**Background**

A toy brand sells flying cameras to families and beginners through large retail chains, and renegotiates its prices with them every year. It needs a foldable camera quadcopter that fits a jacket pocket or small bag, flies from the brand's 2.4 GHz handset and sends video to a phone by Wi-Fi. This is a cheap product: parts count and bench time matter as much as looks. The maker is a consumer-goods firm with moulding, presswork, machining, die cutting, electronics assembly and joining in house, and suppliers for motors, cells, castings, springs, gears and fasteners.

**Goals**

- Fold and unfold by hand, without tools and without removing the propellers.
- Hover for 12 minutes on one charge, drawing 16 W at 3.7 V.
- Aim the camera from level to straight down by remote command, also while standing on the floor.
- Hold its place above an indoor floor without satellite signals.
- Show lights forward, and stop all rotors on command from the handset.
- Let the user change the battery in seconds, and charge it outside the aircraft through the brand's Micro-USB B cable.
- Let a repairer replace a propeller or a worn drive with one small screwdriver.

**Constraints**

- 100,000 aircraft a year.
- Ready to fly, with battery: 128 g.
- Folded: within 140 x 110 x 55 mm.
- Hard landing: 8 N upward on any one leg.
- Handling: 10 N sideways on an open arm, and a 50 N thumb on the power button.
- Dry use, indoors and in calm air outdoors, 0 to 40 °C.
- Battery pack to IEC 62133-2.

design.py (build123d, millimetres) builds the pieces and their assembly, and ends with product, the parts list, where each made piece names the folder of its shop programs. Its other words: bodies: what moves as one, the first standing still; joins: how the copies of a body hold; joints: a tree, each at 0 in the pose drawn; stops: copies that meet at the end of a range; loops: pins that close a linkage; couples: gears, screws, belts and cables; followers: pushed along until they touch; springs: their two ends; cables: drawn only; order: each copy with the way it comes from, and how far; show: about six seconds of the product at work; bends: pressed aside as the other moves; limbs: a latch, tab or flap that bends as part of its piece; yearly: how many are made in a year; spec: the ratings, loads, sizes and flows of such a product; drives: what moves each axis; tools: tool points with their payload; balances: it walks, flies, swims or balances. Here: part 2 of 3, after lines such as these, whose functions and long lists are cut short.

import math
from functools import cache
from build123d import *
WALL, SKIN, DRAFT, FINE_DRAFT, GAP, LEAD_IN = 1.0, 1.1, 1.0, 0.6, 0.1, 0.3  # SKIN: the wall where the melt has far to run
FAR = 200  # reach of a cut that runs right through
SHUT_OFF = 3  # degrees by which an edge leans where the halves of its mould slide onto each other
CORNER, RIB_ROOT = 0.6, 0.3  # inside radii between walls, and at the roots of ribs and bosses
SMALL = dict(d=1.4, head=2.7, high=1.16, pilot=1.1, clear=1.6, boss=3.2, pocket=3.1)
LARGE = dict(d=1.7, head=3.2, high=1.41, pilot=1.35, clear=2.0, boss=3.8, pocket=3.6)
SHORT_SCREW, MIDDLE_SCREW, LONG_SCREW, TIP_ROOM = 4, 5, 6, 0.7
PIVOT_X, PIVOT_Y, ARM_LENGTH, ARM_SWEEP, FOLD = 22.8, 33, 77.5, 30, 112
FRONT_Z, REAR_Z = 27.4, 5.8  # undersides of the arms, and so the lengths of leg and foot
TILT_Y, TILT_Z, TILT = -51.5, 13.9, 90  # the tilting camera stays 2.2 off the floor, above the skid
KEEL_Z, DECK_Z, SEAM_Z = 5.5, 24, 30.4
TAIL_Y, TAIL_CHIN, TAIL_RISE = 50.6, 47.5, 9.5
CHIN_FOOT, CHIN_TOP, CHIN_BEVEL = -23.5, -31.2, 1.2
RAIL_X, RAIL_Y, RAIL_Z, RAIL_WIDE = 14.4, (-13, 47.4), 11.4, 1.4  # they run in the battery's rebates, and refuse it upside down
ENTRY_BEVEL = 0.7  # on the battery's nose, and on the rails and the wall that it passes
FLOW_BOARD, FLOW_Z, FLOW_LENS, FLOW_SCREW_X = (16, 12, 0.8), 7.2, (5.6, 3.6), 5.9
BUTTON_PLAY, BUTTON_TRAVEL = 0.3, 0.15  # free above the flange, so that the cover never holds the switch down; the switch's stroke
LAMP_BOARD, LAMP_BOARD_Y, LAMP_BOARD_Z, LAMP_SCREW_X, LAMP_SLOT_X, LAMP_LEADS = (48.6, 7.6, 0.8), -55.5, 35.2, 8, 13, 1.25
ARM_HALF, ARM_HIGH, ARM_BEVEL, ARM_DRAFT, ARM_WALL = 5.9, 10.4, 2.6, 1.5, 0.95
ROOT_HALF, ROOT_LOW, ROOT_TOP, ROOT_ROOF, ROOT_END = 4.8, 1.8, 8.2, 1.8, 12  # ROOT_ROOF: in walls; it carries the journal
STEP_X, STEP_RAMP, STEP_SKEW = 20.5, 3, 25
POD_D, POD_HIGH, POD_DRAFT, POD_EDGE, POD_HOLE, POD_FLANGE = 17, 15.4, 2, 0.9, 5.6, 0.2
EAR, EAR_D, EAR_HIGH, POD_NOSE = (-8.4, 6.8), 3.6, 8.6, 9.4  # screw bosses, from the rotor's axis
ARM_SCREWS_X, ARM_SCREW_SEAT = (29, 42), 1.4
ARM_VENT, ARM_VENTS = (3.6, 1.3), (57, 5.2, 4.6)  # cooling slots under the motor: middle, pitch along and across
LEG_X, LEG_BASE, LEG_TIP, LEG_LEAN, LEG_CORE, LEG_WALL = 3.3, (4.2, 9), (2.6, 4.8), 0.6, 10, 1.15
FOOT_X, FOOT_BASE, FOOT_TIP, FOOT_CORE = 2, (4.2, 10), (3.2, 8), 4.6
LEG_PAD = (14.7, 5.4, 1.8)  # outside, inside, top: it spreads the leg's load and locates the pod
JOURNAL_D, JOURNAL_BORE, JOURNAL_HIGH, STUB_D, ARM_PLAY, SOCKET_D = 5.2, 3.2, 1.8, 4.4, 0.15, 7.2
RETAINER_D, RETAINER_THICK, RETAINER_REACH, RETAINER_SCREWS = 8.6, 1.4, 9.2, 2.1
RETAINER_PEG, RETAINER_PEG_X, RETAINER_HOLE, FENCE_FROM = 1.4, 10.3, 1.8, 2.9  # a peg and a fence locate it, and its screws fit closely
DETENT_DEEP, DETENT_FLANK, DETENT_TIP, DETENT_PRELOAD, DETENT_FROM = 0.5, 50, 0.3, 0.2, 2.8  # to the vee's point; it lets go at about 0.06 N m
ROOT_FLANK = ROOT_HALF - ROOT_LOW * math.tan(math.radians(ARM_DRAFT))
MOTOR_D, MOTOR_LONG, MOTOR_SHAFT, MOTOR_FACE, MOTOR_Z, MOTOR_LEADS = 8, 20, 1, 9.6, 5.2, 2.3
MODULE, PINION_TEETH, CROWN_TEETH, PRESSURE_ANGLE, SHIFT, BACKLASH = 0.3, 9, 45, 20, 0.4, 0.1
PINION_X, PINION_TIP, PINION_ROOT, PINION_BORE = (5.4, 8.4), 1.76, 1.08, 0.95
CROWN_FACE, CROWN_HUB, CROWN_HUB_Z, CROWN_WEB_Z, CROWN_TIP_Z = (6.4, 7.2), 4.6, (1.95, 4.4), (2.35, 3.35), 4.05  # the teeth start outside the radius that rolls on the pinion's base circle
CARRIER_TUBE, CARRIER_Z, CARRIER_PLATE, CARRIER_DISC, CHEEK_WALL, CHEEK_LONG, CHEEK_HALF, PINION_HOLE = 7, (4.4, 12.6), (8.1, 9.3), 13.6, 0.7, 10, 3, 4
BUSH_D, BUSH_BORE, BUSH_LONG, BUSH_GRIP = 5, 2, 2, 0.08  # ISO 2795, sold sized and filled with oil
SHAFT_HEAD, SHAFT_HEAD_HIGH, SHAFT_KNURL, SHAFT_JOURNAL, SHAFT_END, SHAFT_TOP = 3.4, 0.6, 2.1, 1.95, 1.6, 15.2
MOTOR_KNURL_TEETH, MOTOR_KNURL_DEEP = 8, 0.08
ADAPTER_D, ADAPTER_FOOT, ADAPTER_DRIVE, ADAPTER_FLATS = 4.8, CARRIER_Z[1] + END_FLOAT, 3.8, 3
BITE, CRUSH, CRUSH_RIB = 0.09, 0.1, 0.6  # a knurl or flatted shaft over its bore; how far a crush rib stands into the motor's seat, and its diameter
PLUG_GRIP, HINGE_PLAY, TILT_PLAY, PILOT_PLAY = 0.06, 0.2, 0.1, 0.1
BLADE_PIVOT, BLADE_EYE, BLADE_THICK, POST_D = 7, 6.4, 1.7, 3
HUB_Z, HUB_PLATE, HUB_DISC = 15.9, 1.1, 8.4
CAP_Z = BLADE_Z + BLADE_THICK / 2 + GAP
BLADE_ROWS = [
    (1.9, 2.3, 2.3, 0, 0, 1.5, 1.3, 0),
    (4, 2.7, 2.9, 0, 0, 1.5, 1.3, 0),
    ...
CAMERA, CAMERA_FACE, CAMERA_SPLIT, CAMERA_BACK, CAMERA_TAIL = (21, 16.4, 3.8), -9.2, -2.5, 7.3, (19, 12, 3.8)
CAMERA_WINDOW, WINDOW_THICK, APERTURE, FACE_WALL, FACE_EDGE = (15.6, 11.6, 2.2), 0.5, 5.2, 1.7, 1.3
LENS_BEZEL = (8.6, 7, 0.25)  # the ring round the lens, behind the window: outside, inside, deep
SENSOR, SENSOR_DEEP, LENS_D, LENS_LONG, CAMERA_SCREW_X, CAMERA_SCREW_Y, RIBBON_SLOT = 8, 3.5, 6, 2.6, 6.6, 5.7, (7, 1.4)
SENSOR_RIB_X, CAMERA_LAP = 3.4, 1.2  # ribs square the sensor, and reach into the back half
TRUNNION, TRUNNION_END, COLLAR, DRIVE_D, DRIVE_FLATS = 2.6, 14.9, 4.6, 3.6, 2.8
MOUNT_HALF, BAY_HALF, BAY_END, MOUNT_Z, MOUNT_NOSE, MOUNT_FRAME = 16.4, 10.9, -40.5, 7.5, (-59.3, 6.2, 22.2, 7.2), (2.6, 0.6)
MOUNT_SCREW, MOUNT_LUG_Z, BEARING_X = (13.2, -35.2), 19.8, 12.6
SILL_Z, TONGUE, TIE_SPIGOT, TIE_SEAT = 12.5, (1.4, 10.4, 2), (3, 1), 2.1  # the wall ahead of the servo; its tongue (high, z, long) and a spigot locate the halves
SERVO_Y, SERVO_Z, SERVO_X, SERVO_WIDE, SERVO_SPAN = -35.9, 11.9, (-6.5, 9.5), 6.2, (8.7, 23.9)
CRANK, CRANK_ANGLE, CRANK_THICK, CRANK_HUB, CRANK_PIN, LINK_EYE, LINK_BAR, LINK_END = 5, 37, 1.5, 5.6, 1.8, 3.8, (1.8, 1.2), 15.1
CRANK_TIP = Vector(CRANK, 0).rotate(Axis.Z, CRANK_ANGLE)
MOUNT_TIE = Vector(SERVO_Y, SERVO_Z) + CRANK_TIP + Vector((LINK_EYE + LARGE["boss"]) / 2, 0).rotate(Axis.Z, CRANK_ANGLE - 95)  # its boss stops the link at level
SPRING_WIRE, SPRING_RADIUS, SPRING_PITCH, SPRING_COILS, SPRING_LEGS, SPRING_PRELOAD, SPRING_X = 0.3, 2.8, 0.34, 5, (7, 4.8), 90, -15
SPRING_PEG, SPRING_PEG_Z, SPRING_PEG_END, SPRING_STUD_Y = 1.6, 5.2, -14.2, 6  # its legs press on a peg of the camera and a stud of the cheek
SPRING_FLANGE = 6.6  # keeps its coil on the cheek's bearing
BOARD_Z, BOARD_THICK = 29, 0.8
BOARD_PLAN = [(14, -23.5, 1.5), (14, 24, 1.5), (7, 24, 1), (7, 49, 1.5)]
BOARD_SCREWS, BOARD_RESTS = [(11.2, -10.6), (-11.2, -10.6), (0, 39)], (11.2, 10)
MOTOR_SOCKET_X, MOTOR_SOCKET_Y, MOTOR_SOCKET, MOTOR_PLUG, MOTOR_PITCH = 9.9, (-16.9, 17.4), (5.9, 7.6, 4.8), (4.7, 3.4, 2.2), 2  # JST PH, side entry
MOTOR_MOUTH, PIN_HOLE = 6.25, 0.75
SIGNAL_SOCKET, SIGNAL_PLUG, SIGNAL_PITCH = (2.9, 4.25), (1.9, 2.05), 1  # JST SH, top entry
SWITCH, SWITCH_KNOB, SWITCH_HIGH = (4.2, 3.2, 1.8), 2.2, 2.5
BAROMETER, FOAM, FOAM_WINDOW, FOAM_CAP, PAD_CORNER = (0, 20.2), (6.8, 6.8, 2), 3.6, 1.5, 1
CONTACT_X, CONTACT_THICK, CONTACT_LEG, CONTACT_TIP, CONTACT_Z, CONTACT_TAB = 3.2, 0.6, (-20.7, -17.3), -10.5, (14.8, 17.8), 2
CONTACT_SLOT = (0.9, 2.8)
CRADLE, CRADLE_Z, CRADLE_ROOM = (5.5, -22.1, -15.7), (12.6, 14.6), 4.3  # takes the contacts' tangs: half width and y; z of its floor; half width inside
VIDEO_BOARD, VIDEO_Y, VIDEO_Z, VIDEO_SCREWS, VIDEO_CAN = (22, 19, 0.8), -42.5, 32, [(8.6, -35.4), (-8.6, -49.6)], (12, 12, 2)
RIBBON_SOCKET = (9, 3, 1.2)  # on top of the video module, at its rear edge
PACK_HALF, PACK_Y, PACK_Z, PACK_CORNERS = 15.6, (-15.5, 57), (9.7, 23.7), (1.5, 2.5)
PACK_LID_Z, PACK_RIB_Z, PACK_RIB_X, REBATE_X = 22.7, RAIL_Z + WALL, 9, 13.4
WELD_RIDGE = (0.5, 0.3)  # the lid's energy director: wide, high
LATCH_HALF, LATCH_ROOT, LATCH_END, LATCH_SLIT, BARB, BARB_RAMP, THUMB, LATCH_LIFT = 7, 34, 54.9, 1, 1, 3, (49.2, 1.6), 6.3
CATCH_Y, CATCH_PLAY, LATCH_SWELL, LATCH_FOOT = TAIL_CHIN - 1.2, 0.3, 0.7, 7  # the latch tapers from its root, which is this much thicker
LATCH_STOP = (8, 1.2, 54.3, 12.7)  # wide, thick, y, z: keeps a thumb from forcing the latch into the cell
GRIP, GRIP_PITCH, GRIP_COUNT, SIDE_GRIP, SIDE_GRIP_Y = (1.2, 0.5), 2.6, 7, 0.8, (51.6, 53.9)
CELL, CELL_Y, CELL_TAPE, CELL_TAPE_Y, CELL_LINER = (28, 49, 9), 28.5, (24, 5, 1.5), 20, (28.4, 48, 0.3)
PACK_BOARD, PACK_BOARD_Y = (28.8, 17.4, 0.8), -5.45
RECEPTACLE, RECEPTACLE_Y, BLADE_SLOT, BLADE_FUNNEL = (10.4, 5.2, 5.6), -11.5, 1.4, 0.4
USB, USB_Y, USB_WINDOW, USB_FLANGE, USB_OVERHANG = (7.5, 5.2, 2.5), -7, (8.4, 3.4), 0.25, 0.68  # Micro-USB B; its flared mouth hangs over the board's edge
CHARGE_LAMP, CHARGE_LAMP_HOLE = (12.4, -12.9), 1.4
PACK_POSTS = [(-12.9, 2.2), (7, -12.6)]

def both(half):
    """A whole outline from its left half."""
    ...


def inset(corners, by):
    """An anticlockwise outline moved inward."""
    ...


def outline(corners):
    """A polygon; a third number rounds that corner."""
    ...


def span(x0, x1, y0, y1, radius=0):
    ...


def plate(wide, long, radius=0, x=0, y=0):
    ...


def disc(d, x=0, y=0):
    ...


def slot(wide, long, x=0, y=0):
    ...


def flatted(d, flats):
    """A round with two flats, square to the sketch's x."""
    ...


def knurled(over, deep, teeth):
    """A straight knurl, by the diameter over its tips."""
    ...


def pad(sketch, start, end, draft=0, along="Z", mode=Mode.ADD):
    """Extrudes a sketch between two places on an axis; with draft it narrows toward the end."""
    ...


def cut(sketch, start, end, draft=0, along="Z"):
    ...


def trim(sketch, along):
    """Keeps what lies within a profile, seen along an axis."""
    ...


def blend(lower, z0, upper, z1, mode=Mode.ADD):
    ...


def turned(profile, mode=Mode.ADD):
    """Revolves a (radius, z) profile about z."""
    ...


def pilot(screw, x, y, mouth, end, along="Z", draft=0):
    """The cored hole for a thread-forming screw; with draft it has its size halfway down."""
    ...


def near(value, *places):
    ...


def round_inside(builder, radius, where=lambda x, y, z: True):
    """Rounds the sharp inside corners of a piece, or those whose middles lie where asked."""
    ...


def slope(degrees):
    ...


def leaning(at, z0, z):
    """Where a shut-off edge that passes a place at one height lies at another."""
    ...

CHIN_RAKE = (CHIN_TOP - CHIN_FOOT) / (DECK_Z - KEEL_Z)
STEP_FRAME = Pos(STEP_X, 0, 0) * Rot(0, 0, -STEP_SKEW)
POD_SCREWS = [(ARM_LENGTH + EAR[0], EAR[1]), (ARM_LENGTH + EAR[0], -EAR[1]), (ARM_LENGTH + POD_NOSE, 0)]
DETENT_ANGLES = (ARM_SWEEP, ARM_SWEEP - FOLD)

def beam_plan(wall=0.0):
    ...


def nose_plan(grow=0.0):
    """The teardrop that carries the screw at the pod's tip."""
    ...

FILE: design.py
def stepped(root_z, arm_z, shift=0.0):
    """All that lies under a level that changes at the arm's slanted step."""
    with BuildPart() as under:
        with Locations(STEP_FRAME):
            pad(outline([(-FAR, -FAR), (FAR, -FAR), (FAR, arm_z), (STEP_RAMP + shift, arm_z), (shift, root_z), (-FAR, root_z)]), -FAR, FAR, along="Y")
    return under.part


def under_seam():
    """All that lies under the seam between an arm's shell and its cover."""
    return stepped(ROOT_LOW + SKIN, SKIN, WALL / 3)


@cache
def arm_form(wall=0.0):
    """The skin of beam and pod; with a wall, the room inside it."""
    side = ARM_HALF - (ARM_HIGH - ARM_BEVEL) * slope(ARM_DRAFT)
    peak = side + ARM_HIGH - ARM_BEVEL - wall * math.sqrt(2)
    with BuildPart() as pod:
        pad(disc(POD_D - 2 * wall, ARM_LENGTH), SKIN, POD_HIGH - wall, POD_DRAFT)
        fillet(pod.edges().sort_by(Axis.Z)[-1], POD_EDGE - wall / 2)
    with BuildPart() as form:
        pad(beam_plan(wall), SKIN, ARM_HIGH + 1, ARM_DRAFT)
        trim(outline([(-peak, 0), (peak, 0), (0, peak)]), "X")
        add(stepped(ROOT_TOP - wall * ROOT_ROOF, ARM_HIGH - wall, wall / 2), mode=Mode.INTERSECT)
        add(pod.part)
    return form.part


@cache
def make_arm_shell_a():
    motor_end = ARM_LENGTH - MOTOR_FACE - MOTOR_LONG
    with BuildPart() as shell:
        add(arm_form())
        for x, y in POD_SCREWS[:2]:
            pad(disc(EAR_D + 0.2, x, y), SKIN, EAR_HIGH, DRAFT)
        with BuildPart(mode=Mode.PRIVATE) as nose:
            pad(nose_plan(GAP), SKIN, POD_HIGH, POD_DRAFT)
            tip = ARM_LENGTH + POD_NOSE + EAR_D / 2
            trim(outline([(0, 0), (tip + 1, 0), (tip + 1, EAR_HIGH - 0.6), (tip - 7, EAR_HIGH + 3.4), (0, EAR_HIGH + 3.4)]), "Y")
        add(nose.part)
        add(arm_form(ARM_WALL), mode=Mode.SUBTRACT)
        add(under_seam(), mode=Mode.SUBTRACT)
        round_inside(shell, CORNER, lambda x, y, z: ARM_SCREWS_X[0] < x < motor_end + WALL)  # along the bevels
        for x, y in POD_SCREWS:
            pilot(SMALL, x, y, SKIN, MIDDLE_SCREW + TIP_ROOM)
        # Screw bosses, the rib behind the motor and the ring that holds the carrier's tube
        for x in ARM_SCREWS_X:
            pad(disc(SMALL["boss"] + 0.2, x), ARM_HIGH - WALL / 2, ARM_SCREW_SEAT + SKIN, DRAFT)
            pilot(SMALL, x, 0, 0, ARM_SCREW_SEAT + MIDDLE_SCREW + TIP_ROOM)
        pad(span(motor_end - GAP - WALL, motor_end - GAP, -2.4, 2.4), ARM_HIGH - WALL / 2, MOTOR_Z + 1.6)
        with Locations((ARM_LENGTH, 0)):
            r, roof = CARRIER_TUBE / 2 + GAP / 2, POD_HIGH - WALL / 2
            low = CARRIER_PLATE[1]
            turned([(r + LEAD_IN, low), (r + 1, low), (r + 1.1, roof), (r - 0.07, roof), (r, low + LEAD_IN)])
            cut(disc(POD_HOLE), POD_HIGH - 2 * WALL, POD_HIGH)
        # The hollow journal for the leads, and the detent's grooves for open and folded
        for angle in DETENT_ANGLES:
            with Locations(Rot(0, 0, angle)):
                half = 2 * DETENT_DEEP / slope(DETENT_FLANK)
                groove = outline([(-half, ROOT_TOP + DETENT_DEEP), (0, ROOT_TOP - DETENT_DEEP, DETENT_TIP / 2), (half, ROOT_TOP + DETENT_DEEP)])
                cut(groove, -ROOT_HALF - GAP, ROOT_HALF + GAP, along="X")
        r, top = JOURNAL_D / 2, ROOT_TOP + JOURNAL_HIGH
        turned([(0, ROOT_TOP - WALL), (r, ROOT_TOP - WALL), (r, top - LEAD_IN), (r - LEAD_IN, top), (0, top)])
        bore, roof = JOURNAL_BORE / 2, ROOT_TOP - ARM_WALL * ROOT_ROOF
        turned([(0, roof - GAP), (bore + 0.6, roof - GAP), (bore, roof + 0.5), (bore, top), (0, top)], Mode.SUBTRACT)
        # Rounded too: under the root's roof, round the carrier's ring and at the screw bosses
        round_inside(shell, CORNER - GAP, lambda x, y, z: near(z, roof) and math.hypot(x, y) > JOURNAL_BORE or near(z, POD_HIGH - ARM_WALL))
        round_inside(shell, RIB_ROOT, lambda x, y, z: near(z, ARM_HIGH - ARM_WALL) and STEP_X + STEP_RAMP < x < motor_end - 2 * WALL)
    return shell.part


def arm_cover(base, tip, x, lean, long, core):
    with BuildSketch() as plan:
        add([beam_plan(ROOT_HALF - ROOT_FLANK), disc(POD_D + 2 * POD_FLANGE, ARM_LENGTH), nose_plan(POD_FLANGE)])
        add([disc(EAR_D + 2 * POD_FLANGE, *place) for place in POD_SCREWS[:2]])
    with BuildPart() as cover:
        pad(plan.face(), 0, ROOT_LOW + SKIN)
        add(under_seam(), mode=Mode.INTERSECT)
        add(stepped(ROOT_LOW, 0), mode=Mode.SUBTRACT)
        # The stub that turns in the body, with a pilot for the shell above it
        r, lip, top = STUB_D / 2, ROOT_FLANK - ARM_WALL - GAP, ROOT_LOW + SKIN + 0.8
        turned([
            (0, 0), (r - LEAD_IN, 0), (r, LEAD_IN), (r, ROOT_LOW + WALL / 2), (lip, ROOT_LOW + WALL / 2), (lip, top - LEAD_IN),
            (lip - LEAD_IN, top), (0, top),
        ])
        cut(disc(STUB_D - 2.6 * WALL), top, SKIN)
        # The leg, cored from inside
        blend(slot(*tip, ARM_LENGTH + x + lean), -long, slot(*base, ARM_LENGTH + x), 0)
        fillet(cover.faces().sort_by(Axis.Z)[0].edges(), 0.7)
        pad(disc(LEG_PAD[0], ARM_LENGTH) - disc(LEG_PAD[1], ARM_LENGTH) - span(0, ARM_LENGTH - 3.5, -FAR, FAR), SKIN, LEG_PAD[2])
        mouth, share = slot(*(b - 2 * LEG_WALL for b in base), ARM_LENGTH + x), core / long
        cut(mouth, SKIN, LEG_PAD[2])
        foot = [b + (t - b) * share - 2 * LEG_WALL for b, t in zip(base, tip)]
        blend(slot(*foot, ARM_LENGTH + x + lean * share), -core, mouth, SKIN, Mode.SUBTRACT)
        for place in POD_SCREWS:
            cut(disc(SMALL["clear"], *place), 0, SKIN)
        with Locations(*[(x, 0) for x in ARM_SCREWS_X]):
            pad(disc(SMALL["pocket"] + 2 * SKIN), SKIN, ARM_SCREW_SEAT + SKIN)
            cut(disc(SMALL["pocket"]), 0, ARM_SCREW_SEAT)
            cut(disc(SMALL["clear"]), 0, ARM_SCREW_SEAT + SKIN)
        with Locations((ARM_VENTS[0], 0)), GridLocations(*ARM_VENTS[1:], 3, 2):
            cut(slot(*ARM_VENT), 0, SKIN)
    return cover.part


@cache
def make_front_arm_cover_a():
    return arm_cover(LEG_BASE, LEG_TIP, LEG_X, LEG_LEAN, FRONT_Z, LEG_CORE)


@cache
def make_rear_arm_cover_a():
    return arm_cover(FOOT_BASE, FOOT_TIP, FOOT_X, 0, REAR_Z, FOOT_CORE)


def other_hand(part, plane=Plane.XZ):
    with BuildPart() as mirrored:
        add(part)
        mirror(about=plane, mode=Mode.REPLACE)
    return mirrored.part


def make_arm_shell_b():
    return other_hand(make_arm_shell_a())


def make_front_arm_cover_b():
    return other_hand(make_front_arm_cover_a())


def make_rear_arm_cover_b():
    return other_hand(make_rear_arm_cover_a())


@cache
def make_hinge_retainer():
    """Upper bearing and detent spring of an arm"""
    r, ridge = RETAINER_D / 2, DETENT_DEEP + GAP / 2 + DETENT_PRELOAD
    with BuildPart() as retainer:
        end = RETAINER_REACH + r - RETAINER_SCREWS
        pad(outline([(0, -r), (end, -r, 2.1), (end, r, 2.1), (0, r)]), 0, RETAINER_THICK)
        pad(disc(RETAINER_D), 0, RETAINER_THICK)
        pad(disc(RETAINER_PEG + 2 * WALL, RETAINER_PEG_X), 0, RETAINER_THICK)
        cut(disc(RETAINER_PEG + PILOT_PLAY / 2, RETAINER_PEG_X), 0, RETAINER_THICK)
        half = ridge / slope(DETENT_FLANK)
        for k in (1, -1):
            pad(outline([(-half, 0), (0, -ridge, DETENT_TIP), (half, 0)]), k * DETENT_FROM, k * (r - GAP), along="Y")
            cut(disc(RETAINER_HOLE, RETAINER_REACH, k * RETAINER_SCREWS), 0, RETAINER_THICK)
        cut(disc(JOURNAL_D + ARM_PLAY), 0, RETAINER_THICK)
    return retainer.part


# Rotor drive

def motor_seat():
    """The can's room between the carrier's cheeks, each of which grips it with a crush rib."""
    with BuildSketch() as seat:
        with Locations((0, MOTOR_Z)):
            Circle(MOTOR_D / 2)
            with GridLocations(MOTOR_D + CRUSH_RIB - 2 * CRUSH, 0, 2, 1):
                Circle(CRUSH_RIB / 2, mode=Mode.SUBTRACT)
    return seat.face()


@cache
def make_motor_carrier():
    (foot, head), (low, high) = CARRIER_Z, CARRIER_PLATE
    socket = MOTOR_D + 2 * CHEEK_WALL
    with BuildPart() as cheeks:
        pad(disc(socket, 0, MOTOR_Z), -MOTOR_FACE, -MOTOR_FACE - CHEEK_LONG, along="X")
        trim(plate(FAR, 2 * CHEEK_HALF, 0, 0, MOTOR_Z), "X")
        cut(motor_seat(), -MOTOR_FACE, -FAR, along="X")
    with BuildPart() as carrier:
        pad(disc(socket, 0, MOTOR_Z), -MOTOR_FACE, WALL - MOTOR_FACE, along="X")
        trim(span(-FAR, FAR, SKIN, high), "X")
        cut(disc(PINION_HOLE, 0, MOTOR_Z), 0, -FAR, along="X")
        add(cheeks.part)
        pad(span(WALL - MOTOR_FACE, 0, -2.3, 2.3), low, high)
        pad(disc(CARRIER_DISC), low, high)
        r = CARRIER_TUBE / 2
        turned([(0, foot), (r - GAP, foot), (r, low), (r, high), (r - 0.05, head - LEAD_IN), (r - LEAD_IN, head), (0, head)])
        seat, waist = (BUSH_D - BUSH_GRIP) / 2, BUSH_D / 2 - 0.4
        turned([
            (0, foot), (seat + 0.15, foot), (seat, foot + 0.15), (seat, foot + BUSH_LONG), (waist, foot + BUSH_LONG),
            (waist + 0.06, head - BUSH_LONG), (seat, head - BUSH_LONG), (seat, head - 0.15), (seat + 0.15, head), (0, head),
        ], Mode.SUBTRACT)
    return carrier.part


@cache
def make_bush():
    with BuildPart() as bush:
        pad(disc(BUSH_D), 0, BUSH_LONG)
        chamfer(bush.edges().filter_by(GeomType.CIRCLE), 0.2)
        cut(disc(BUSH_BORE), 0, BUSH_LONG)
    return bush.part


def shaft_profile(journal=SHAFT_JOURNAL):
    (low, high), top = CROWN_HUB_Z, SHAFT_TOP
    head, knurl, run, end = SHAFT_HEAD / 2, SHAFT_KNURL / 2, journal / 2, SHAFT_END / 2
    foot = low - SHAFT_HEAD_HIGH
    return [
        (0, foot), (head - 0.2, foot), (head, foot + 0.2), (head, low), (knurl, low), (knurl, high - 0.3), (run, high - GAP),
        (run, ADAPTER_FOOT - 0.1), (end, ADAPTER_FOOT), (end, top - LEAD_IN), (end - 0.15, top), (0, top),
    ]


@cache
def make_rotor_shaft():
    with BuildPart() as shaft:
        turned(shaft_profile())
    return shaft.part


PITCH_RADIUS = MODULE * PINION_TEETH / 2
BASE_RADIUS = PITCH_RADIUS * math.cos(math.radians(PRESSURE_ANGLE))
RATIO = CROWN_TEETH / PINION_TEETH


def tooth_half_angle(radius):
    """Half the angle that a pinion tooth fills at a radius, in radians."""
    involute = lambda angle: math.tan(angle) - angle
    at_pitch = (math.pi / 2 + 2 * SHIFT * slope(PRESSURE_ANGLE)) / PINION_TEETH
    return at_pitch + involute(math.radians(PRESSURE_ANGLE)) - involute(math.acos(min(BASE_RADIUS / radius, 1)))


@cache
def make_pinion():
    """A gap between two teeth looks along -y."""
    with BuildPart() as pinion:
        with BuildSketch():
            with BuildLine():
                radii = (BASE_RADIUS, (BASE_RADIUS + PINION_TIP) / 2 - 0.05, PINION_TIP)
                for tooth in range(PINION_TEETH):
                    middle = 360 * (tooth + 0.5) / PINION_TEETH - 90
                    at = lambda r, k, turn=0: Vector(r, 0).rotate(Axis.Z, middle + turn + k * math.degrees(tooth_half_angle(r)))
                    for k in (-1, 1):
                        Line(at(PINION_ROOT, k), at(BASE_RADIUS, k))
                        ThreePointArc(*[at(r, k) for r in radii])
                    Line(at(PINION_TIP, -1), at(PINION_TIP, 1))
                    Line(at(PINION_ROOT, 1), at(PINION_ROOT, -1, 360 / PINION_TEETH))
            make_face()
        extrude(amount=PINION_X[1] - PINION_X[0])
        cut(disc(PINION_BORE), -FAR, FAR)
    return pinion.part


def crown_tooth_section(radius):
    """At each radius a crown tooth is the rack that rolls on the pinion there. Inside the pitch circle its tip is eased for the pinion's root."""
    def half(roll, z):
        lean = math.tan(math.acos(BASE_RADIUS / roll))
        return roll * (math.pi / PINION_TEETH - tooth_half_angle(roll)) - BACKLASH / 2 - (z - MOTOR_Z + roll) * lean

    roll, low = radius / RATIO, CROWN_WEB_Z[1] - 0.02
    foot, tip = half(roll, low), half(max(roll, PITCH_RADIUS), CROWN_TIP_Z)
    return Plane.YZ.offset(-radius) * outline([(-foot, low), (foot, low), (tip, CROWN_TIP_Z), (-tip, CROWN_TIP_Z)])


@cache
def make_crown_gear():
    (low, high), (web_low, web_high) = CROWN_HUB_Z, CROWN_WEB_Z
    bore, hub, rim = (SHAFT_KNURL - BITE) / 2, CROWN_HUB / 2, CROWN_FACE[1] + 0.02
    with BuildPart() as tooth:
        loft([crown_tooth_section(radius) for radius in (CROWN_FACE[0], PITCH_RADIUS * RATIO, CROWN_FACE[1] - 0.02)], ruled=True)
    with BuildPart() as gear:
        turned([
            (bore + 0.15, low), (hub, low), (hub, web_low), (rim, web_low), (rim, web_high), (hub, web_high), (hub, high), (bore, high),
            (bore, low + 0.15),
        ])
        with PolarLocations(0, CROWN_TEETH):
            add(tooth.part)
    return gear.part


@cache
def make_motor_can():
    with BuildPart() as can:
        pad(disc(MOTOR_D), 0, -MOTOR_LONG)
        chamfer(can.edges().filter_by(GeomType.CIRCLE), LEAD_IN)
        cut(disc(MOTOR_SHAFT + 0.04), 0, 2 - MOTOR_LONG)
    return can.part


@cache
def make_motor_rotor():
    with BuildPart() as rotor:
        start, end = (MOTOR_FACE - x for x in reversed(PINION_X))
        pad(knurled(PINION_BORE + BITE, MOTOR_KNURL_DEEP, MOTOR_KNURL_TEETH), start, end)
        turned([(0, start), (MOTOR_SHAFT, start), (MOTOR_SHAFT, end - 0.65), (0.35, end), (0, end)], Mode.INTERSECT)
        pad(disc(MOTOR_SHAFT), 2.05 - MOTOR_LONG, start)
    return rotor.part


# Propeller

def adapter_drive(play=0.0):
    """Two flats, along the hub's bar."""
    return flatted(ADAPTER_DRIVE + play, ADAPTER_FLATS + play).rotate(Axis.Z, 90)


@cache
def make_hub_adapter():
    """It passes the pod's hole, so the drive comes out whole once the propeller's middle screw is undone"""
    bore, top = (SHAFT_END - BITE) / 2, CAP_Z - GAP / 2
    with BuildPart() as adapter:
        pad(disc(ADAPTER_D), HUB_Z, ADAPTER_FOOT, DRAFT)
        pad(adapter_drive(), HUB_Z, top)
        chamfer(adapter.faces().sort_by(Axis.Z)[-1].edges(), 0.2)
        turned([(0, ADAPTER_FOOT), (bore + 0.2, ADAPTER_FOOT), (bore, ADAPTER_FOOT + 0.2), (bore, SHAFT_TOP + 0.3), (0, SHAFT_TOP + 0.3)], Mode.SUBTRACT)
        pilot(SMALL, 0, 0, top, SHAFT_TOP)
    return adapter.part


@cache
def make_propeller_hub():
    with BuildPart() as hub:
        pad(slot(2 * BLADE_PIVOT + BLADE_EYE, BLADE_EYE), HUB_Z, HUB_Z + HUB_PLATE)
        pad(disc(HUB_DISC), HUB_Z, HUB_Z + HUB_PLATE)
        cut(adapter_drive(PILOT_PLAY / 2), HUB_Z, HUB_Z + HUB_PLATE)
        with Locations((BLADE_PIVOT, 0), (-BLADE_PIVOT, 0)):
            r = POST_D / 2
            turned([(0, HUB_Z), (r, HUB_Z), (r, CAP_Z - 0.2), (r - 0.2, CAP_Z), (0, CAP_Z)])
            pilot(SMALL, 0, 0, HUB_Z, CAP_Z)
    return hub.part


@cache
def make_hub_cap():
    with BuildPart() as cap:
        pad(slot(2 * BLADE_PIVOT + BLADE_EYE, BLADE_EYE), 0, HUB_PLATE)
        fillet(cap.faces().sort_by(Axis.Z)[-1].edges(), 0.5)
        with Locations((BLADE_PIVOT, 0), (0, 0), (-BLADE_PIVOT, 0)):
            cut(disc(SMALL["clear"]), 0, HUB_PLATE)
    return cap.part


def camber_line(row):
    """Leading edge, middle and trailing edge of a blade section, as (y, z)."""
    _, lead, trail, pitch, camber, _, _, rise = row
    return [(y, rise - y * slope(pitch) + bow) for y, bow in ((-lead, 0), ((trail - lead) / 2, camber), (trail, 0))]


def blade_section(row):
    x, *_, middle, edge, _ = row
    with BuildSketch(Plane.YZ.offset(x)) as section:
        with BuildLine():
            top, bottom = ([(y, z + k * t / 2) for (y, z), t in zip(camber_line(row), (edge, middle, edge))] for k in (1, -1))
            Spline(*top)
            Line(top[2], bottom[2])
            Spline(*reversed(bottom))
            Line(bottom[0], top[0])
        make_face()
    return section.sketch.face()


@cache
def make_blade_a():
    """Turns clockwise, seen from above."""
    with BuildPart() as blade:
        loft([blade_section(row) for row in BLADE_ROWS])
        pad(disc(BLADE_EYE), -BLADE_THICK / 2, BLADE_THICK / 2)
        cut(disc(POST_D + HINGE_PLAY), -FAR, FAR)
    return blade.part


def make_blade_b():
    return other_hand(make_blade_a())


# Camera and its tilt drive

CAMERA_SCREWS = [(k * CAMERA_SCREW_X, 0) for k in (1, -1)]
CRANK_END = BAY_HALF + CRANK_THICK
LINK = Vector(SERVO_Y - TILT_Y, SERVO_Z - TILT_Z)
SPRING_REACH = SPRING_RADIUS + (SPRING_WIRE + SPRING_PEG) / 2  # of peg and stud from the axis, square to their legs
SPRING_TURN = 360 * SPRING_COILS - math.degrees(math.acos(SPRING_REACH / SPRING_PEG_Z))


def smaller(size, by):
    wide, high, radius = size
    return plate(wide - 2 * by, high - 2 * by, max(radius - by, 0.5))


def camera_rib(start, half):
    """Runs up from a start above the lens's axis to the wall, and past the split with a lead-in on both edges."""
    inside, tip, edge = CAMERA_FACE + FACE_WALL, CAMERA_SPLIT + CAMERA_LAP, half - SKIN - PILOT_PLAY / 2
    with BuildPart() as rib:
        pad(span(-SKIN / 2, SKIN / 2, start, edge + WALL / 2), inside, tip, FINE_DRAFT, "Y")
        cut(outline([(CAMERA_SPLIT, edge), (tip - 2 * LEAD_IN, edge), (tip, edge - LEAD_IN), (tip, half), (CAMERA_SPLIT, half)]), -SKIN, SKIN, along="X")
        cut(outline([(tip - 2 * LEAD_IN, start), (tip, start + LEAD_IN), (tip, start)]), -SKIN, SKIN, along="X")
    return rib.part


@cache
def make_camera_front():
    inside = CAMERA_FACE + FACE_WALL
    with BuildPart() as front:
        pad(plate(*CAMERA), CAMERA_SPLIT, CAMERA_FACE, 1.5 * DRAFT, "Y")
        fillet(front.faces().sort_by(Axis.Y)[0].edges(), FACE_EDGE)
        cut(smaller(CAMERA, SKIN), CAMERA_SPLIT, inside, 1.5 * DRAFT, "Y")
        round_inside(front, CORNER)
        cut(smaller(CAMERA_WINDOW, -GAP), CAMERA_FACE, CAMERA_FACE + WINDOW_THICK + GAP, along="Y")
        outer, inner, deep = LENS_BEZEL
        cut(disc(outer) - disc(inner), CAMERA_FACE, CAMERA_FACE + WINDOW_THICK + GAP + deep, along="Y")
        # The seat for the lens, two screw bosses, and the ribs that square the sensor and locate the back half
        upright, level = camera_rib(SENSOR / 2, CAMERA[1] / 2), camera_rib(CAMERA_SCREW_X + WALL, CAMERA[0] / 2)
        ribs = [Rot(0, turn, 0) * rib for turn in (0, 180) for rib in (*(Pos(k * SENSOR_RIB_X, 0, 0) * upright for k in (1, -1)), Rot(0, 90, 0) * level)]
        add(ribs)
        cut(plate(FAR, FAR), CAMERA_SPLIT, FAR, along="Y")  # their roots are rounded as far as the rim
        round_inside(front, RIB_ROOT, lambda x, y, z: y > inside - GAP and (abs(z) > SENSOR / 2 + GAP or abs(x) > CAMERA_SCREW_X + WALL + GAP))
        add(ribs)
        pad(disc(LENS_D + 2 * WALL), inside, inside + LENS_LONG - 0.6, along="Y")
        round_inside(front, RIB_ROOT, lambda x, y, z: near(y, inside) and near(math.hypot(x, z), LENS_D / 2 + WALL))
        cut(disc(LENS_D + GAP), inside, 0, along="Y")
        cut(disc(APERTURE), CAMERA_FACE, 0, along="Y")
        for x, z in CAMERA_SCREWS:
            pad(disc(SMALL["boss"] + 0.2, x, z), inside, CAMERA_SCREW_Y - SKIN, FINE_DRAFT, "Y")
            pad(span(x / 2, x, -0.6, 0.6) - disc(LENS_D + WALL), inside, inside + LENS_LONG - 0.6, along="Y")
            pilot(SMALL, x, z, CAMERA_SCREW_Y, CAMERA_SCREW_Y - MIDDLE_SCREW - 2 * TIP_ROOM, "Y")
    return front.part


@cache
def camera_back_form(wall=0.0):
    with BuildPart() as form:
        pad(smaller(CAMERA, wall), CAMERA_SPLIT, 0, along="Y")
        loft([Plane.XZ * smaller(CAMERA, wall), Plane.XZ.offset(wall - CAMERA_BACK) * smaller(CAMERA_TAIL, 0.8 * wall)], ruled=True)
    return form.part


@cache
def make_camera_back():
    with BuildPart() as back:
        add(camera_back_form())
        # Trunnions: flats for the crank on the left, a flange and the spring's peg on the right
        pad(disc(SPRING_PEG, 0, SPRING_PEG_Z), 0, SPRING_PEG_END, along="X")
        pad(disc(COLLAR), -CRANK_END, BAY_HALF, along="X")
        pad(disc(SPRING_FLANGE), -CRANK_END, WALL - CRANK_END, along="X")
        pad(flatted(DRIVE_D, DRIVE_FLATS), 0, CRANK_END, along="X")
        with Locations(Rot(0, 90, 0)):
            r, end = TRUNNION / 2, TRUNNION_END
            turned([(0, -end), (r - LEAD_IN, -end), (r, LEAD_IN - end), (r, end - LEAD_IN), (r - LEAD_IN, end), (0, end)])
        add(camera_back_form(SKIN), mode=Mode.SUBTRACT)
        for x, z in CAMERA_SCREWS:
            pad(disc(SMALL["pocket"] + 2 * SKIN, x, z), CAMERA_SCREW_Y - SKIN, CAMERA_BACK - WALL / 2, along="Y")
            cut(disc(SMALL["pocket"], x, z), CAMERA_SCREW_Y, CAMERA_BACK, along="Y")
            cut(disc(SMALL["clear"], x, z), 0, CAMERA_BACK, along="Y")
        cut(slot(*RIBBON_SLOT), 0, CAMERA_BACK, along="Y")
    return back.part


@cache
def make_camera_window():
    with BuildPart() as window:
        pad(plate(*CAMERA_WINDOW), 0, WINDOW_THICK)
    return window.part


def make_camera_module():
    front = CAMERA_FACE + FACE_WALL
    with BuildPart() as module:
        pad(disc(LENS_D), front, front + LENS_LONG, along="Y")
        pad(plate(SENSOR, SENSOR), front + LENS_LONG, front + LENS_LONG + SENSOR_DEEP, along="Y")
        cut(disc(LENS_D / 2), front, front + 0.5, 40, "Y")
    return module.part


def chin_y(z):
    return CHIN_FOOT + CHIN_RAKE * (z - KEEL_Z) - GAP / 2


def mount_opening():
    """The cheek's open top and back, at the aircraft's middle. It narrows by the shut-off's angle"""
    flare = leaning(0, 0, MOUNT_HALF - SKIN)
    front, low, high = TILT_Y + 8.7 - flare, MOUNT_Z + SKIN + GAP - flare, DECK_Z + 4
    return outline([(front, DECK_Z - 3), (chin_y(low) - 2.5, low), (CHIN_FOOT + 4, low), (CHIN_FOOT + 4, high), (front, high)])


def mount_profile(wall=0.0):
    """A cheek from the side; the room inside it is open to the head above and to the chin behind."""
    nose, low, high, radius = MOUNT_NOSE
    top = DECK_Z + 3 * wall
    corners = [
        (nose, low, radius), (TILT_Y + 2.5, low, 0), (BAY_END - 1, MOUNT_Z, 0), (chin_y(MOUNT_Z) + 3 * wall, MOUNT_Z, 0),
        (chin_y(top) + 3 * wall, top, 0 if wall else CORNER + 2 * GAP),
    ]
    corners += [(TILT_Y + 7.5, top, 0), (TILT_Y + 7.5, DECK_Z, 0)] if wall else []
    return outline(inset([*corners, (TILT_Y + 7, DECK_Z, 0), (TILT_Y + 3, high, 0), (nose, high, radius)], wall))

@cache
def mount_half():
    inside = MOUNT_HALF - SKIN
    x, y = MOUNT_SCREW
    frame, rise = MOUNT_FRAME
    with BuildPart() as room:
        pad(mount_profile(SKIN), 0, inside, FINE_DRAFT, "X")
        fillet(room.faces().sort_by(Axis.X)[-1].edges(), CORNER - GAP)
    with BuildPart() as half:
        pad(mount_profile(), 0, MOUNT_HALF, FINE_DRAFT, "X")
        fillet(half.faces().sort_by(Axis.X)[-1].edges().filter_by(lambda edge: edge.center().Y < TILT_Y + 2), 0.8)
        low, high = MOUNT_Z + 0.2, DECK_Z - 0.2
        pad(outline([
            (chin_y(low) - frame, low), (chin_y(low) - 0.2, low), (chin_y(high) - 0.2, high), (chin_y(high) - frame, high),
        ]), MOUNT_HALF, MOUNT_HALF + rise, 15, "X")
        pad(span(chin_y(low) - frame, chin_y(low) - 0.2, MOUNT_Z - rise, MOUNT_Z + WALL / 2), 0, MOUNT_HALF - 2 * GAP, FINE_DRAFT, "X")  # the frame runs on underneath
        add(room.part, mode=Mode.SUBTRACT)
        cut(mount_opening(), 0, inside, SHUT_OFF, "X")
        cut(span(-FAR, BAY_END, -FAR, FAR), 0, BAY_HALF, SHUT_OFF, "X")
        # Bearing, screw lug, and the sill and two ribs between which the servo stands
        pad(disc(TRUNNION + TILT_PLAY + 2 * WALL, TILT_Y, TILT_Z), inside, BEARING_X, along="X")
        with Locations(Pos(0, TILT_Y, TILT_Z) * Rot(0, 90, 0)):
            r = (TRUNNION + TILT_PLAY) / 2
            turned([(0, BEARING_X), (r + LEAD_IN, BEARING_X), (r, BEARING_X + LEAD_IN), (r, inside), (0, inside)], Mode.SUBTRACT)
        ahead, behind = SERVO_Y - SERVO_WIDE / 2, SERVO_Y + SERVO_WIDE / 2
        pad(span(BAY_END, ahead, MOUNT_Z + WALL / 2, SILL_Z), inside, 0, FINE_DRAFT, "X")
        pad(span(behind, MOUNT_TIE.X, SERVO_Z - 1.4, SERVO_Z), inside, 0, FINE_DRAFT, "X")
        pad(span(behind, behind + 1.5, MOUNT_LUG_Z - 1, DECK_Z - 1), inside, 0, FINE_DRAFT, "X")
        pad(span(y - SMALL["boss"] / 2, behind + 0.5, MOUNT_LUG_Z, DECK_Z), inside, x - SMALL["boss"] / 2, FINE_DRAFT, "X")
        pilot(SMALL, x, y, MOUNT_LUG_Z - GAP, DECK_Z)
        # Rounded inside: the roots of the sill and of the bearing
        round_inside(half, CORNER - GAP, lambda x, y, z: near(y, ahead) and near(z, MOUNT_Z + SKIN))
        round_inside(half, RIB_ROOT, lambda x, y, z: near(x, inside) and near(z, TILT_Z) and y < TILT_Y - TRUNNION / 2 - GAP)
    return half.part


@cache
def make_camera_mount_left():
    inside = MOUNT_HALF - SKIN
    down = Vector(TILT_Y, TILT_Z) + CRANK_TIP.rotate(Axis.Z, TILT) + Vector((LINK_EYE + CRANK_PIN) / 2, 0).rotate(Axis.Z, CRANK_ANGLE + TILT + 90)
    with BuildPart() as mount:
        add(mount_half())
        # The tie screw's boss, the link's stop for straight down, and the pad that keeps the servo's crank on
        pad(disc(LARGE["boss"], MOUNT_TIE.X, MOUNT_TIE.Y), inside, 0, DRAFT, "X")
        (spigot, proud), (high, z, long) = TIE_SPIGOT, TONGUE
        pad(disc(spigot, MOUNT_TIE.X, MOUNT_TIE.Y), 0, -proud, 5 * DRAFT, "X")
        pilot(SMALL, MOUNT_TIE.X, MOUNT_TIE.Y, -proud, MIDDLE_SCREW - TIE_SEAT + 2 * TIP_ROOM, "X")
        pad(span(BAY_END + 2 * GAP, SERVO_Y - SERVO_WIDE / 2 - 2 * GAP, z - high / 2, z + high / 2), 0, -long, 3 * DRAFT, "X")
        pad(disc(CRANK_PIN, down.X, down.Y), inside, BEARING_X, along="X")
        pad(disc(COLLAR, SERVO_Y, SERVO_Z), inside, BEARING_X, along="X")
        cut(disc(COLLAR - 2 * WALL, SERVO_Y, SERVO_Z), inside, BEARING_X, along="X")
    return mount.part


@cache
def make_camera_mount_right():
    inside = SKIN - MOUNT_HALF
    with BuildPart() as mount:
        add(other_hand(mount_half(), Plane.YZ))
        # The tie screw's well, the seats for spigot and tongue, the spring's stud, and two ribs against the servo's end
        pad(disc(SMALL["pocket"] + 2.3 * WALL, MOUNT_TIE.X, MOUNT_TIE.Y), inside, 0, FINE_DRAFT, "X")
        cut(disc(SMALL["pocket"] + 0.35, MOUNT_TIE.X, MOUNT_TIE.Y), -MOUNT_HALF - 1, -TIE_SEAT, FINE_DRAFT, "X")
        (spigot, proud), (high, z, long) = TIE_SPIGOT, TONGUE
        cut(disc(spigot + PILOT_PLAY / 2, MOUNT_TIE.X, MOUNT_TIE.Y), 0, -proud, 5 * DRAFT, "X")
        cut(plate(4, high + PILOT_PLAY / 2, 0, BAY_END + 0.7, z), 0, -long - 2 * GAP, 3 * DRAFT, "X")
        pad(disc(SPRING_PEG, TILT_Y + SPRING_STUD_Y, TILT_Z + SPRING_REACH), inside, -BEARING_X, along="X")
        cut(disc(SMALL["clear"], MOUNT_TIE.X, MOUNT_TIE.Y), -FAR, 0, along="X")
        for z in (SERVO_Z - 1, SERVO_Z + 2):
            pad(plate(4, 1.2, 0, SERVO_Y, z), inside, SERVO_X[0] - GAP, FINE_DRAFT, "X")
    return mount.part


def make_servo_case():
    """About its output axis."""
    with BuildPart() as case:
        pad(span(-SERVO_WIDE / 2, SERVO_WIDE / 2, SERVO_SPAN[0] - SERVO_Z, SERVO_SPAN[1] - SERVO_Z, 0.6), *SERVO_X, along="X")
        pad(disc(SERVO_WIDE - 0.6), SERVO_X[1], BAY_HALF - GAP, along="X")
        cut(disc(DRIVE_D + 0.05), SERVO_X[1] - 3, BAY_HALF, along="X")
    return case.part


def make_servo_output():
    with BuildPart() as output:
        pad(disc(DRIVE_D), SERVO_X[1] - 2.95, BAY_HALF, along="X")
        pad(flatted(DRIVE_D, DRIVE_FLATS), BAY_HALF, CRANK_END, along="X")
    return output.part


@cache
def make_tilt_crank():
    """One on the servo and one on the camera; with the link they make a parallelogram"""
    with BuildPart() as crank:
        pad(disc(CRANK_HUB), 0, CRANK_THICK)
        with Locations(Rot(0, 0, CRANK_ANGLE)):
            pad(slot(CRANK + 3.2, 3.2, CRANK / 2), 0, CRANK_THICK)
        with Locations(CRANK_TIP):
            r, top = CRANK_PIN / 2, LINK_END - BAY_HALF - 2 * GAP
            turned([(0, 0), (r, 0), (r, top - 0.2), (r - 0.2, top), (0, top)])
        # The flats carry the torque and the cheek keeps the crank on; the tight fit only takes up the play
        cut(flatted(DRIVE_D - BITE, DRIVE_FLATS - BITE), 0, CRANK_THICK)
    return crank.part


@cache
def make_tilt_link():
    with BuildPart() as link:
        pad(span(0, LINK.length, -LINK_BAR[0] / 2, LINK_BAR[0] / 2), 0, LINK_BAR[1])
        with Locations((0, 0), (LINK.length, 0)):
            r, top = LINK_EYE / 2, LINK_END - CRANK_END - GAP
            turned([(0, 0), (r, 0), (r, top - LEAD_IN), (r - LEAD_IN, top), (0, top)])  # the chamfer clears the cheek's round corner
            cut(disc(CRANK_PIN + TILT_PLAY), -FAR, FAR)
    return link.part


def spring_path():
    """The cheek's leg, the coil about z from +x on, and the camera's leg."""
    with BuildLine():
        coil = Helix(SPRING_PITCH, SPRING_PITCH * SPRING_TURN / 360, SPRING_RADIUS)
        legs = [Line(coil @ 0 - (coil % 0) * SPRING_LEGS[0], coil @ 0), Line(coil @ 1, coil @ 1 + (coil % 1) * SPRING_LEGS[1])]
    return legs[0], coil, legs[1]


@cache
def make_tilt_spring():
    stretches = spring_path()
    with BuildPart() as spring:
        for stretch in stretches:
            sweep(Plane(stretch @ 0, z_dir=stretch % 0) * disc(SPRING_WIRE), stretch, is_frenet=True)
    return spring.part


# Boards, modules and plugs

CONTACT_Y = sum(CONTACT_LEG) / 2
# Place of each motor socket on the flight board: front left, rear right, front right, rear left
MOTOR_SOCKETS = [(k * MOTOR_SOCKET_X, MOTOR_SOCKET_Y[rear], 180 * rear) for k, rear in ((1, 0), (-1, 1), (-1, 0), (1, 1))]
ANTENNA = (-4.6, 34.4, 0.8)  # x, y, hole
CELL_LEADS = [(3.6, 6.6), (-3.6, 6.6)]  # pads for the cell's tabs on the battery board: plus, minus
THERMISTOR_LEADS = [(8.4, 6.8), (10.6, 6.8)]
LAMP_LEAD_HOLE, LAMP_LEAD_Y = 0.8, 1.5


@cache
def make_flight_board():
    with BuildPart() as board:
        pad(outline(both(BOARD_PLAN)), 0, BOARD_THICK)
        holes = [disc(LARGE["clear"], *place) for place in BOARD_SCREWS] + [disc(ANTENNA[2], *ANTENNA[:2])]
        holes += [slot(*CONTACT_SLOT, k * CONTACT_X, CONTACT_Y) for k in (1, -1)]
        holes += [disc(PIN_HOLE, x + k * MOTOR_PITCH / 2, y) for x, y, _ in MOTOR_SOCKETS for k in (1, -1)]
        for hole in holes:
            cut(hole, 0, BOARD_THICK)
    return board.part


@cache
def make_lamp_board():
    """The lamps are on top, which looks forward in the nose."""
    with BuildPart() as board:
        pad(plate(*LAMP_BOARD[:2], 1), 0, LAMP_BOARD[2])
        for k in (1, -1):
            cut(disc(SMALL["clear"], k * LAMP_SCREW_X), 0, LAMP_BOARD[2])
            cut(disc(LAMP_LEAD_HOLE, k * LAMP_LEADS, LAMP_LEAD_Y), 0, LAMP_BOARD[2])
    return board.part


@cache
def make_battery_board():
    with BuildPart() as board:
        x, y, middle, half = PACK_BOARD[0] / 2, PACK_BOARD[1] / 2, USB_Y - PACK_BOARD_Y, USB_WINDOW[0] / 2
        notch = [(x, middle - half - 1, 0.5), (x - USB_OVERHANG, middle - half, 0.8), (x - USB_OVERHANG, middle + half, 0.8), (x, middle + half + 1, 0.5)]
        pad(outline([(-x, -y, 1), (x, -y, 1), *notch, (x, y, 1), (-x, y, 1)]), 0, PACK_BOARD[2])
    return board.part


def contact_outline():
    """(y, z): the tang that stands in the cradle, the blade, the leg, and the tab that is soldered into the flight board."""
    (back, front), (low, high), top = CONTACT_LEG, CONTACT_Z, BOARD_Z + BOARD_THICK + 0.8
    left, right = CONTACT_Y - CONTACT_TAB / 2, CONTACT_Y + CONTACT_TAB / 2
    return [
        (back, low, 0.3), (left, low, 0), (left, CRADLE_Z[0], 0.6), (right, CRADLE_Z[0], 0.6), (right, low, 0),
        (CONTACT_TIP, low, 1), (CONTACT_TIP, high, 1), (front, high, 0.5), (front, BOARD_Z, 0.3), (right, BOARD_Z, 0),
        (right, top, 0.5), (left, top, 0.5), (left, BOARD_Z, 0), (back, BOARD_Z, 0.3),
    ]


@cache
def make_battery_contact():
    with BuildPart() as contact:
        pad(outline(contact_outline()), 0, CONTACT_THICK)
    return contact.part


@cache
def make_motor_socket():
    """JST S2B-PH; the origin lies between its pins and the mouth looks along -y."""
    wide, deep, high = MOTOR_SOCKET
    with BuildPart() as socket:
        pad(span(-wide / 2, wide / 2, -MOTOR_MOUTH, deep - MOTOR_MOUTH), 0, high)
        cut(plate(*MOTOR_PLUG[:2], 0, 0, high / 2), -MOTOR_MOUTH, -1.5, along="Y")
        cut(plate(1.2, 1, 0, 0, high - 0.4), -MOTOR_MOUTH, -1.5, along="Y")
        for k in (1, -1):
            pad(plate(0.5, 0.5, 0, k * MOTOR_PITCH / 2), 0, -3.4)
    return socket.part


@cache
def make_motor_plug():
    wide, high, out = MOTOR_PLUG
    middle = MOTOR_SOCKET[2] / 2
    with BuildPart() as plug:
        pad(plate(wide + PLUG_GRIP, high, 0, 0, middle), -MOTOR_MOUTH, -1.5, along="Y")
        pad(plate(1.2, 0.6, 0, 0, middle + high / 2 + 0.3), -MOTOR_MOUTH, -1.5, along="Y")
        pad(plate(wide + 1.1, high + 1, 0, 0, middle), -MOTOR_MOUTH - out, -MOTOR_MOUTH, along="Y")
    return plug.part


@cache
def make_signal_socket(pins):
    """JST BMxxB-SRSS."""
    with BuildPart() as socket:
        pad(plate(pins * SIGNAL_PITCH + 2, SIGNAL_SOCKET[0]), 0, SIGNAL_SOCKET[1])
        cut(plate(pins * SIGNAL_PITCH + 1, SIGNAL_PLUG[0], 0, 0, 0.15), 1.2, FAR)
    return socket.part


@cache
def make_signal_plug(pins):
    with BuildPart() as plug:
        pad(plate(pins * SIGNAL_PITCH + 1 + PLUG_GRIP, SIGNAL_PLUG[0], 0, 0, 0.15), 1.2, SIGNAL_SOCKET[1])
        pad(plate(pins * SIGNAL_PITCH + 2, 2.8), SIGNAL_SOCKET[1], SIGNAL_SOCKET[1] + SIGNAL_PLUG[1])
    return plug.part


def make_switch_body():
    with BuildPart() as switch:
        pad(plate(*SWITCH[:2], 0.3), 0, SWITCH[2])
        cut(disc(SWITCH_KNOB + GAP), 1 - BUTTON_TRAVEL, FAR)
    return switch.part


def make_switch_plunger():
    with BuildPart() as plunger:
        pad(disc(SWITCH_KNOB), 1, SWITCH_HIGH)
    return plunger.part


@cache
def make_sensor_foam():
    """A frame round the pressure sensor, whose port stays free and breathes through the frame's open cells."""
    with BuildPart() as foam:
        pad(plate(*FOAM[:2], PAD_CORNER), 0, FOAM[2])
        cut(plate(FOAM_WINDOW, FOAM_WINDOW, PAD_CORNER / 2), 0, FOAM[2])
    return foam.part


@cache
def make_sensor_foam_cap():
    """Keeps draught and light off the pressure sensor, 1 mm above it."""
    with BuildPart() as cap:
        pad(plate(*FOAM[:2], PAD_CORNER), 0, FOAM_CAP)
    return cap.part


def make_video_module():
    wide, long, thick = VIDEO_BOARD
    with BuildPart() as module:
        pad(plate(wide, long, 1), 0, thick)
        pad(plate(*VIDEO_CAN[:2], 0.5, 0, -1), thick, thick + VIDEO_CAN[2])
        pad(plate(*RIBBON_SOCKET[:2], 0, 0, (long - RIBBON_SOCKET[1]) / 2), thick, thick + RIBBON_SOCKET[2])
        for x, y in VIDEO_SCREWS:
            cut(disc(SMALL["clear"], x, y - VIDEO_Y), 0, thick)
    return module.part


def make_flow_module():
    wide, long, thick = FLOW_BOARD
    with BuildPart() as module:
        pad(plate(wide, long, 1), 0, thick)
        pad(plate(6.5, 6.5), 0, -1.2)
        pad(disc(FLOW_LENS[0]), 0, -FLOW_LENS[1] - 0.5)
        cut(disc(3.4), -FLOW_LENS[1] - 0.5, -FLOW_LENS[1], 45)
        pad(plate(4, 4), thick, thick + 0.8)
        for k in (1, -1):
            cut(disc(SMALL["clear"], k * FLOW_SCREW_X), 0, thick)
    return module.part


# Battery module

PACK_BOARD_TOP = PACK_RIB_Z + PACK_BOARD[2]
CELL_Z = PACK_RIB_Z + CELL_LINER[2]


def pack_plan(wall=0.0):
    return outline(inset(both([(PACK_HALF, PACK_Y[0], PACK_CORNERS[0]), (PACK_HALF, PACK_Y[1], PACK_CORNERS[1])]), wall))


def pack_windows():
    """The funnelled slots for the contact blades, and the openings for the charging plug and lamp."""
    with BuildPart() as blades:
        for k in (1, -1):
            wide, high, place = BLADE_SLOT, CONTACT_Z[1] - CONTACT_Z[0] + 1, (k * CONTACT_X, sum(CONTACT_Z) / 2)
            mouth = plate(wide + 2 * BLADE_FUNNEL, high + 2 * BLADE_FUNNEL, 0, *place)
            pad(mouth, -FAR, PACK_Y[0], along="Y")
            pad(mouth, PACK_Y[0], PACK_Y[0] + 0.8 * WALL, 30, "Y")
            pad(plate(wide, high, 0, *place), PACK_Y[0], PACK_Y[0] + 1.3 * WALL, along="Y")
    with BuildPart() as charging:
        pad(plate(*USB_WINDOW, 0.8, USB_Y, PACK_BOARD_TOP + USB[2] / 2), PACK_HALF - 1.3 * WALL, FAR, along="X")
        pad(disc(CHARGE_LAMP_HOLE, CHARGE_LAMP[1], PACK_BOARD_TOP + CHARGE_LAMP_HOLE / 2), PACK_HALF - 1.3 * WALL, FAR, along="X")
    return blades.part, charging.part


def rebates(wall=0.0):
    """The steps under the tray's long edges, which ride on the rails."""
    with BuildPart() as steps:
        for k in (1, -1):
            pad(span(k * (REBATE_X - wall), k * FAR, -FAR, TAIL_CHIN + CATCH_PLAY + wall), 0, RAIL_Z + wall)
    return steps.part


@cache
def make_battery_tray():
    low, floor = PACK_Z[0], PACK_Z[0] + WALL
    with BuildPart() as room:
        pad(pack_plan(WALL), PACK_LID_Z, floor, FINE_DRAFT)
        add(rebates(WALL), mode=Mode.SUBTRACT)
    with BuildPart() as tray:
        pad(pack_plan(), PACK_LID_Z, low, FINE_DRAFT)
        add([room.part, rebates()], mode=Mode.SUBTRACT)
        for z, start, end in ((low, -PACK_HALF, PACK_HALF), (RAIL_Z, REBATE_X, PACK_HALF), (RAIL_Z, -PACK_HALF, -REBATE_X)):
            cut(outline([(PACK_Y[0], z), (PACK_Y[0] + ENTRY_BEVEL + GAP, z), (PACK_Y[0], z + ENTRY_BEVEL + GAP)]), start, end, along="X")
        pad(span(-SKIN / 2, SKIN / 2, PACK_BOARD_Y, LATCH_ROOT - LATCH_FOOT), floor, PACK_RIB_Z)
        for k in (1, -1):  # ribs under the cell and the board
            pad(span(k * PACK_RIB_X - SKIN / 2, k * PACK_RIB_X + SKIN / 2, PACK_Y[0] + 0.8, PACK_Y[1] - 0.8), floor, PACK_RIB_Z)
            behind = PACK_BOARD_Y + PACK_BOARD[1] / 2 + GAP / 2
            pad(span(k * (PACK_HALF - 0.8), k * (PACK_HALF - 1.9), behind, behind + WALL), PACK_RIB_Z, PACK_BOARD_TOP - GAP)
        # The latch is cut from the floor; a thumb lifts it by the pad behind its barb
        cut(span(-LATCH_HALF - LATCH_SLIT, LATCH_HALF + LATCH_SLIT, LATCH_ROOT, LATCH_END + LATCH_SLIT - 2 * GAP), low, floor)
        hook = CATCH_Y - CATCH_PLAY
        pad(outline([
            (hook, floor), (LATCH_ROOT, floor + LATCH_SWELL), (LATCH_ROOT - LATCH_FOOT, floor), (LATCH_ROOT - LATCH_FOOT, low), (hook - BARB_RAMP, low),
            (hook - 0.5, low - BARB), (hook, low - BARB), (hook, low), (THUMB[0] - 1, low), (THUMB[0] + 1, low - THUMB[1]),
            (LATCH_END, low - THUMB[1]), (LATCH_END, floor - 0.45), (THUMB[0] + 2, floor - 0.45), (THUMB[0] - 1, floor),
        ]), -LATCH_HALF, LATCH_HALF, along="X")
        with Locations((0, PACK_Y[1])), GridLocations(GRIP_PITCH, 0, GRIP_COUNT, 1):
            pad(plate(GRIP[0], 2 * GRIP[1]), PACK_LID_Z, floor + 3, DRAFT)
        with Locations(*[(k * PACK_HALF, y) for k in (1, -1) for y in SIDE_GRIP_Y]):  # for finger and thumb
            pad(plate(2 * SIDE_GRIP, GRIP[0] + 2 * GAP), PACK_LID_Z, floor, FINE_DRAFT)
        add(pack_windows(), mode=Mode.SUBTRACT)
    return tray.part


@cache
def make_battery_lid(welded=True):
    """As moulded it has a ridge on its rim, which melts under the horn and fills the gap round the tongue."""
    with BuildPart() as lid:
        pad(pack_plan(), PACK_LID_Z, PACK_Z[1])
        chamfer(lid.faces().sort_by(Axis.Z)[-1].edges(), 0.4)
        pad(pack_plan(WALL if welded else WALL + GAP), PACK_LID_Z, PACK_LID_Z - 0.8)  # the tongue that locates it for welding
        cut(pack_plan(2 * WALL), PACK_LID_Z, PACK_LID_Z - 0.8)
        wide, thick, y, z = LATCH_STOP
        pad(plate(wide, thick + 2 * GAP, 0, 0, y), PACK_LID_Z, z, FINE_DRAFT)
        for x, y in PACK_POSTS:  # these keep the board down, and stay clear of it under the horn
            pad(disc(2.2, x, y), PACK_LID_Z, PACK_BOARD_TOP + GAP, DRAFT)
        if not welded:
            wide, high = WELD_RIDGE
            with BuildPart():
                blend(pack_plan((WALL - wide) / 2), PACK_LID_Z, pack_plan((WALL - GAP) / 2), PACK_LID_Z - high)
                blend(pack_plan((WALL + wide) / 2), PACK_LID_Z, pack_plan((WALL + GAP) / 2), PACK_LID_Z - high, Mode.SUBTRACT)
    return lid.part


def make_cell():
    with BuildPart() as cell:
        pad(plate(*CELL[:2], 2.5), 0, CELL[2])
        fillet(cell.edges().filter_by(Plane.XY), 1.2)
    return cell.part


@cache
def make_cell_tape():
    with BuildPart() as tape:
        pad(plate(*CELL_TAPE[:2], PAD_CORNER), 0, CELL_TAPE[2])
    return tape.part


@cache
def make_cell_liner():
    """Lies between the pouch and the tray's ribs, and covers the latch's slits."""
    with BuildPart() as liner:
        pad(plate(*CELL_LINER[:2], PAD_CORNER), 0, CELL_LINER[2])
    return liner.part


def make_battery_receptacle():
    wide, deep, high = RECEPTACLE
    with BuildPart() as receptacle:
        pad(plate(wide, deep), 0, high)
        for k in (1, -1):
            tall, place = CONTACT_Z[1] - CONTACT_Z[0] + 0.6, (k * CONTACT_X, sum(CONTACT_Z) / 2 - PACK_BOARD_TOP)
            cut(plate(CONTACT_THICK, tall, 0, *place), -deep, deep / 2 - 0.8, along="Y")
            cut(plate(CONTACT_THICK + 2 * BLADE_FUNNEL, tall + 2 * BLADE_FUNNEL, 0, *place), -deep / 2, 0.8 - deep / 2, 30, "Y")
    return receptacle.part


def make_usb_socket():
    """Micro-USB B: its mouth is 6.9 x 1.85 and looks along +x."""
    wide, deep, high = USB
    with BuildPart() as socket:
        pad(plate(wide, high, 0.5, 0, high / 2), -deep, 0, along="X")
        pad(plate(wide + 2 * USB_FLANGE, high + 2 * USB_FLANGE, 0.5, 0, high / 2), -0.5, 0, along="X")
        cut(outline(both([(2.7, 0.3), (3.45, 1.05), (3.45, 2.15)])), 0, -3.6, along="X")
        pad(plate(5, 0.6, 0, 0, 1.55), -3.6, -0.9, along="X")
    return socket.part


@cache
def make_screw(d, long):
    size = SMALL if d == SMALL["d"] else LARGE
    r, head, high = d / 2, size["head"] / 2, size["high"]
    with BuildPart() as screw:
        turned([(0, -long), (0.15, -long), (r, 0.8 * d - long), (r, 0), (head, 0), (head, 0.58 * high), (0.7 * head, high), (0, high)])
        with PolarLocations(0, 2, angular_range=180):  # cross recess
            cut(plate(1.1 * d, 0.25 * d), high, 0.35 * high)
    return screw.part


# Where everything stands

def facing(point, direction):
    return Location(Plane(point, z_dir=direction))


def at(place, x=0, y=0, z=0):
    return tuple((place * Pos(x, y, z)).position)


def way(place, x=0, y=0, z=0):
    return tuple(Vector(at(place, x, y, z)) - place.position)
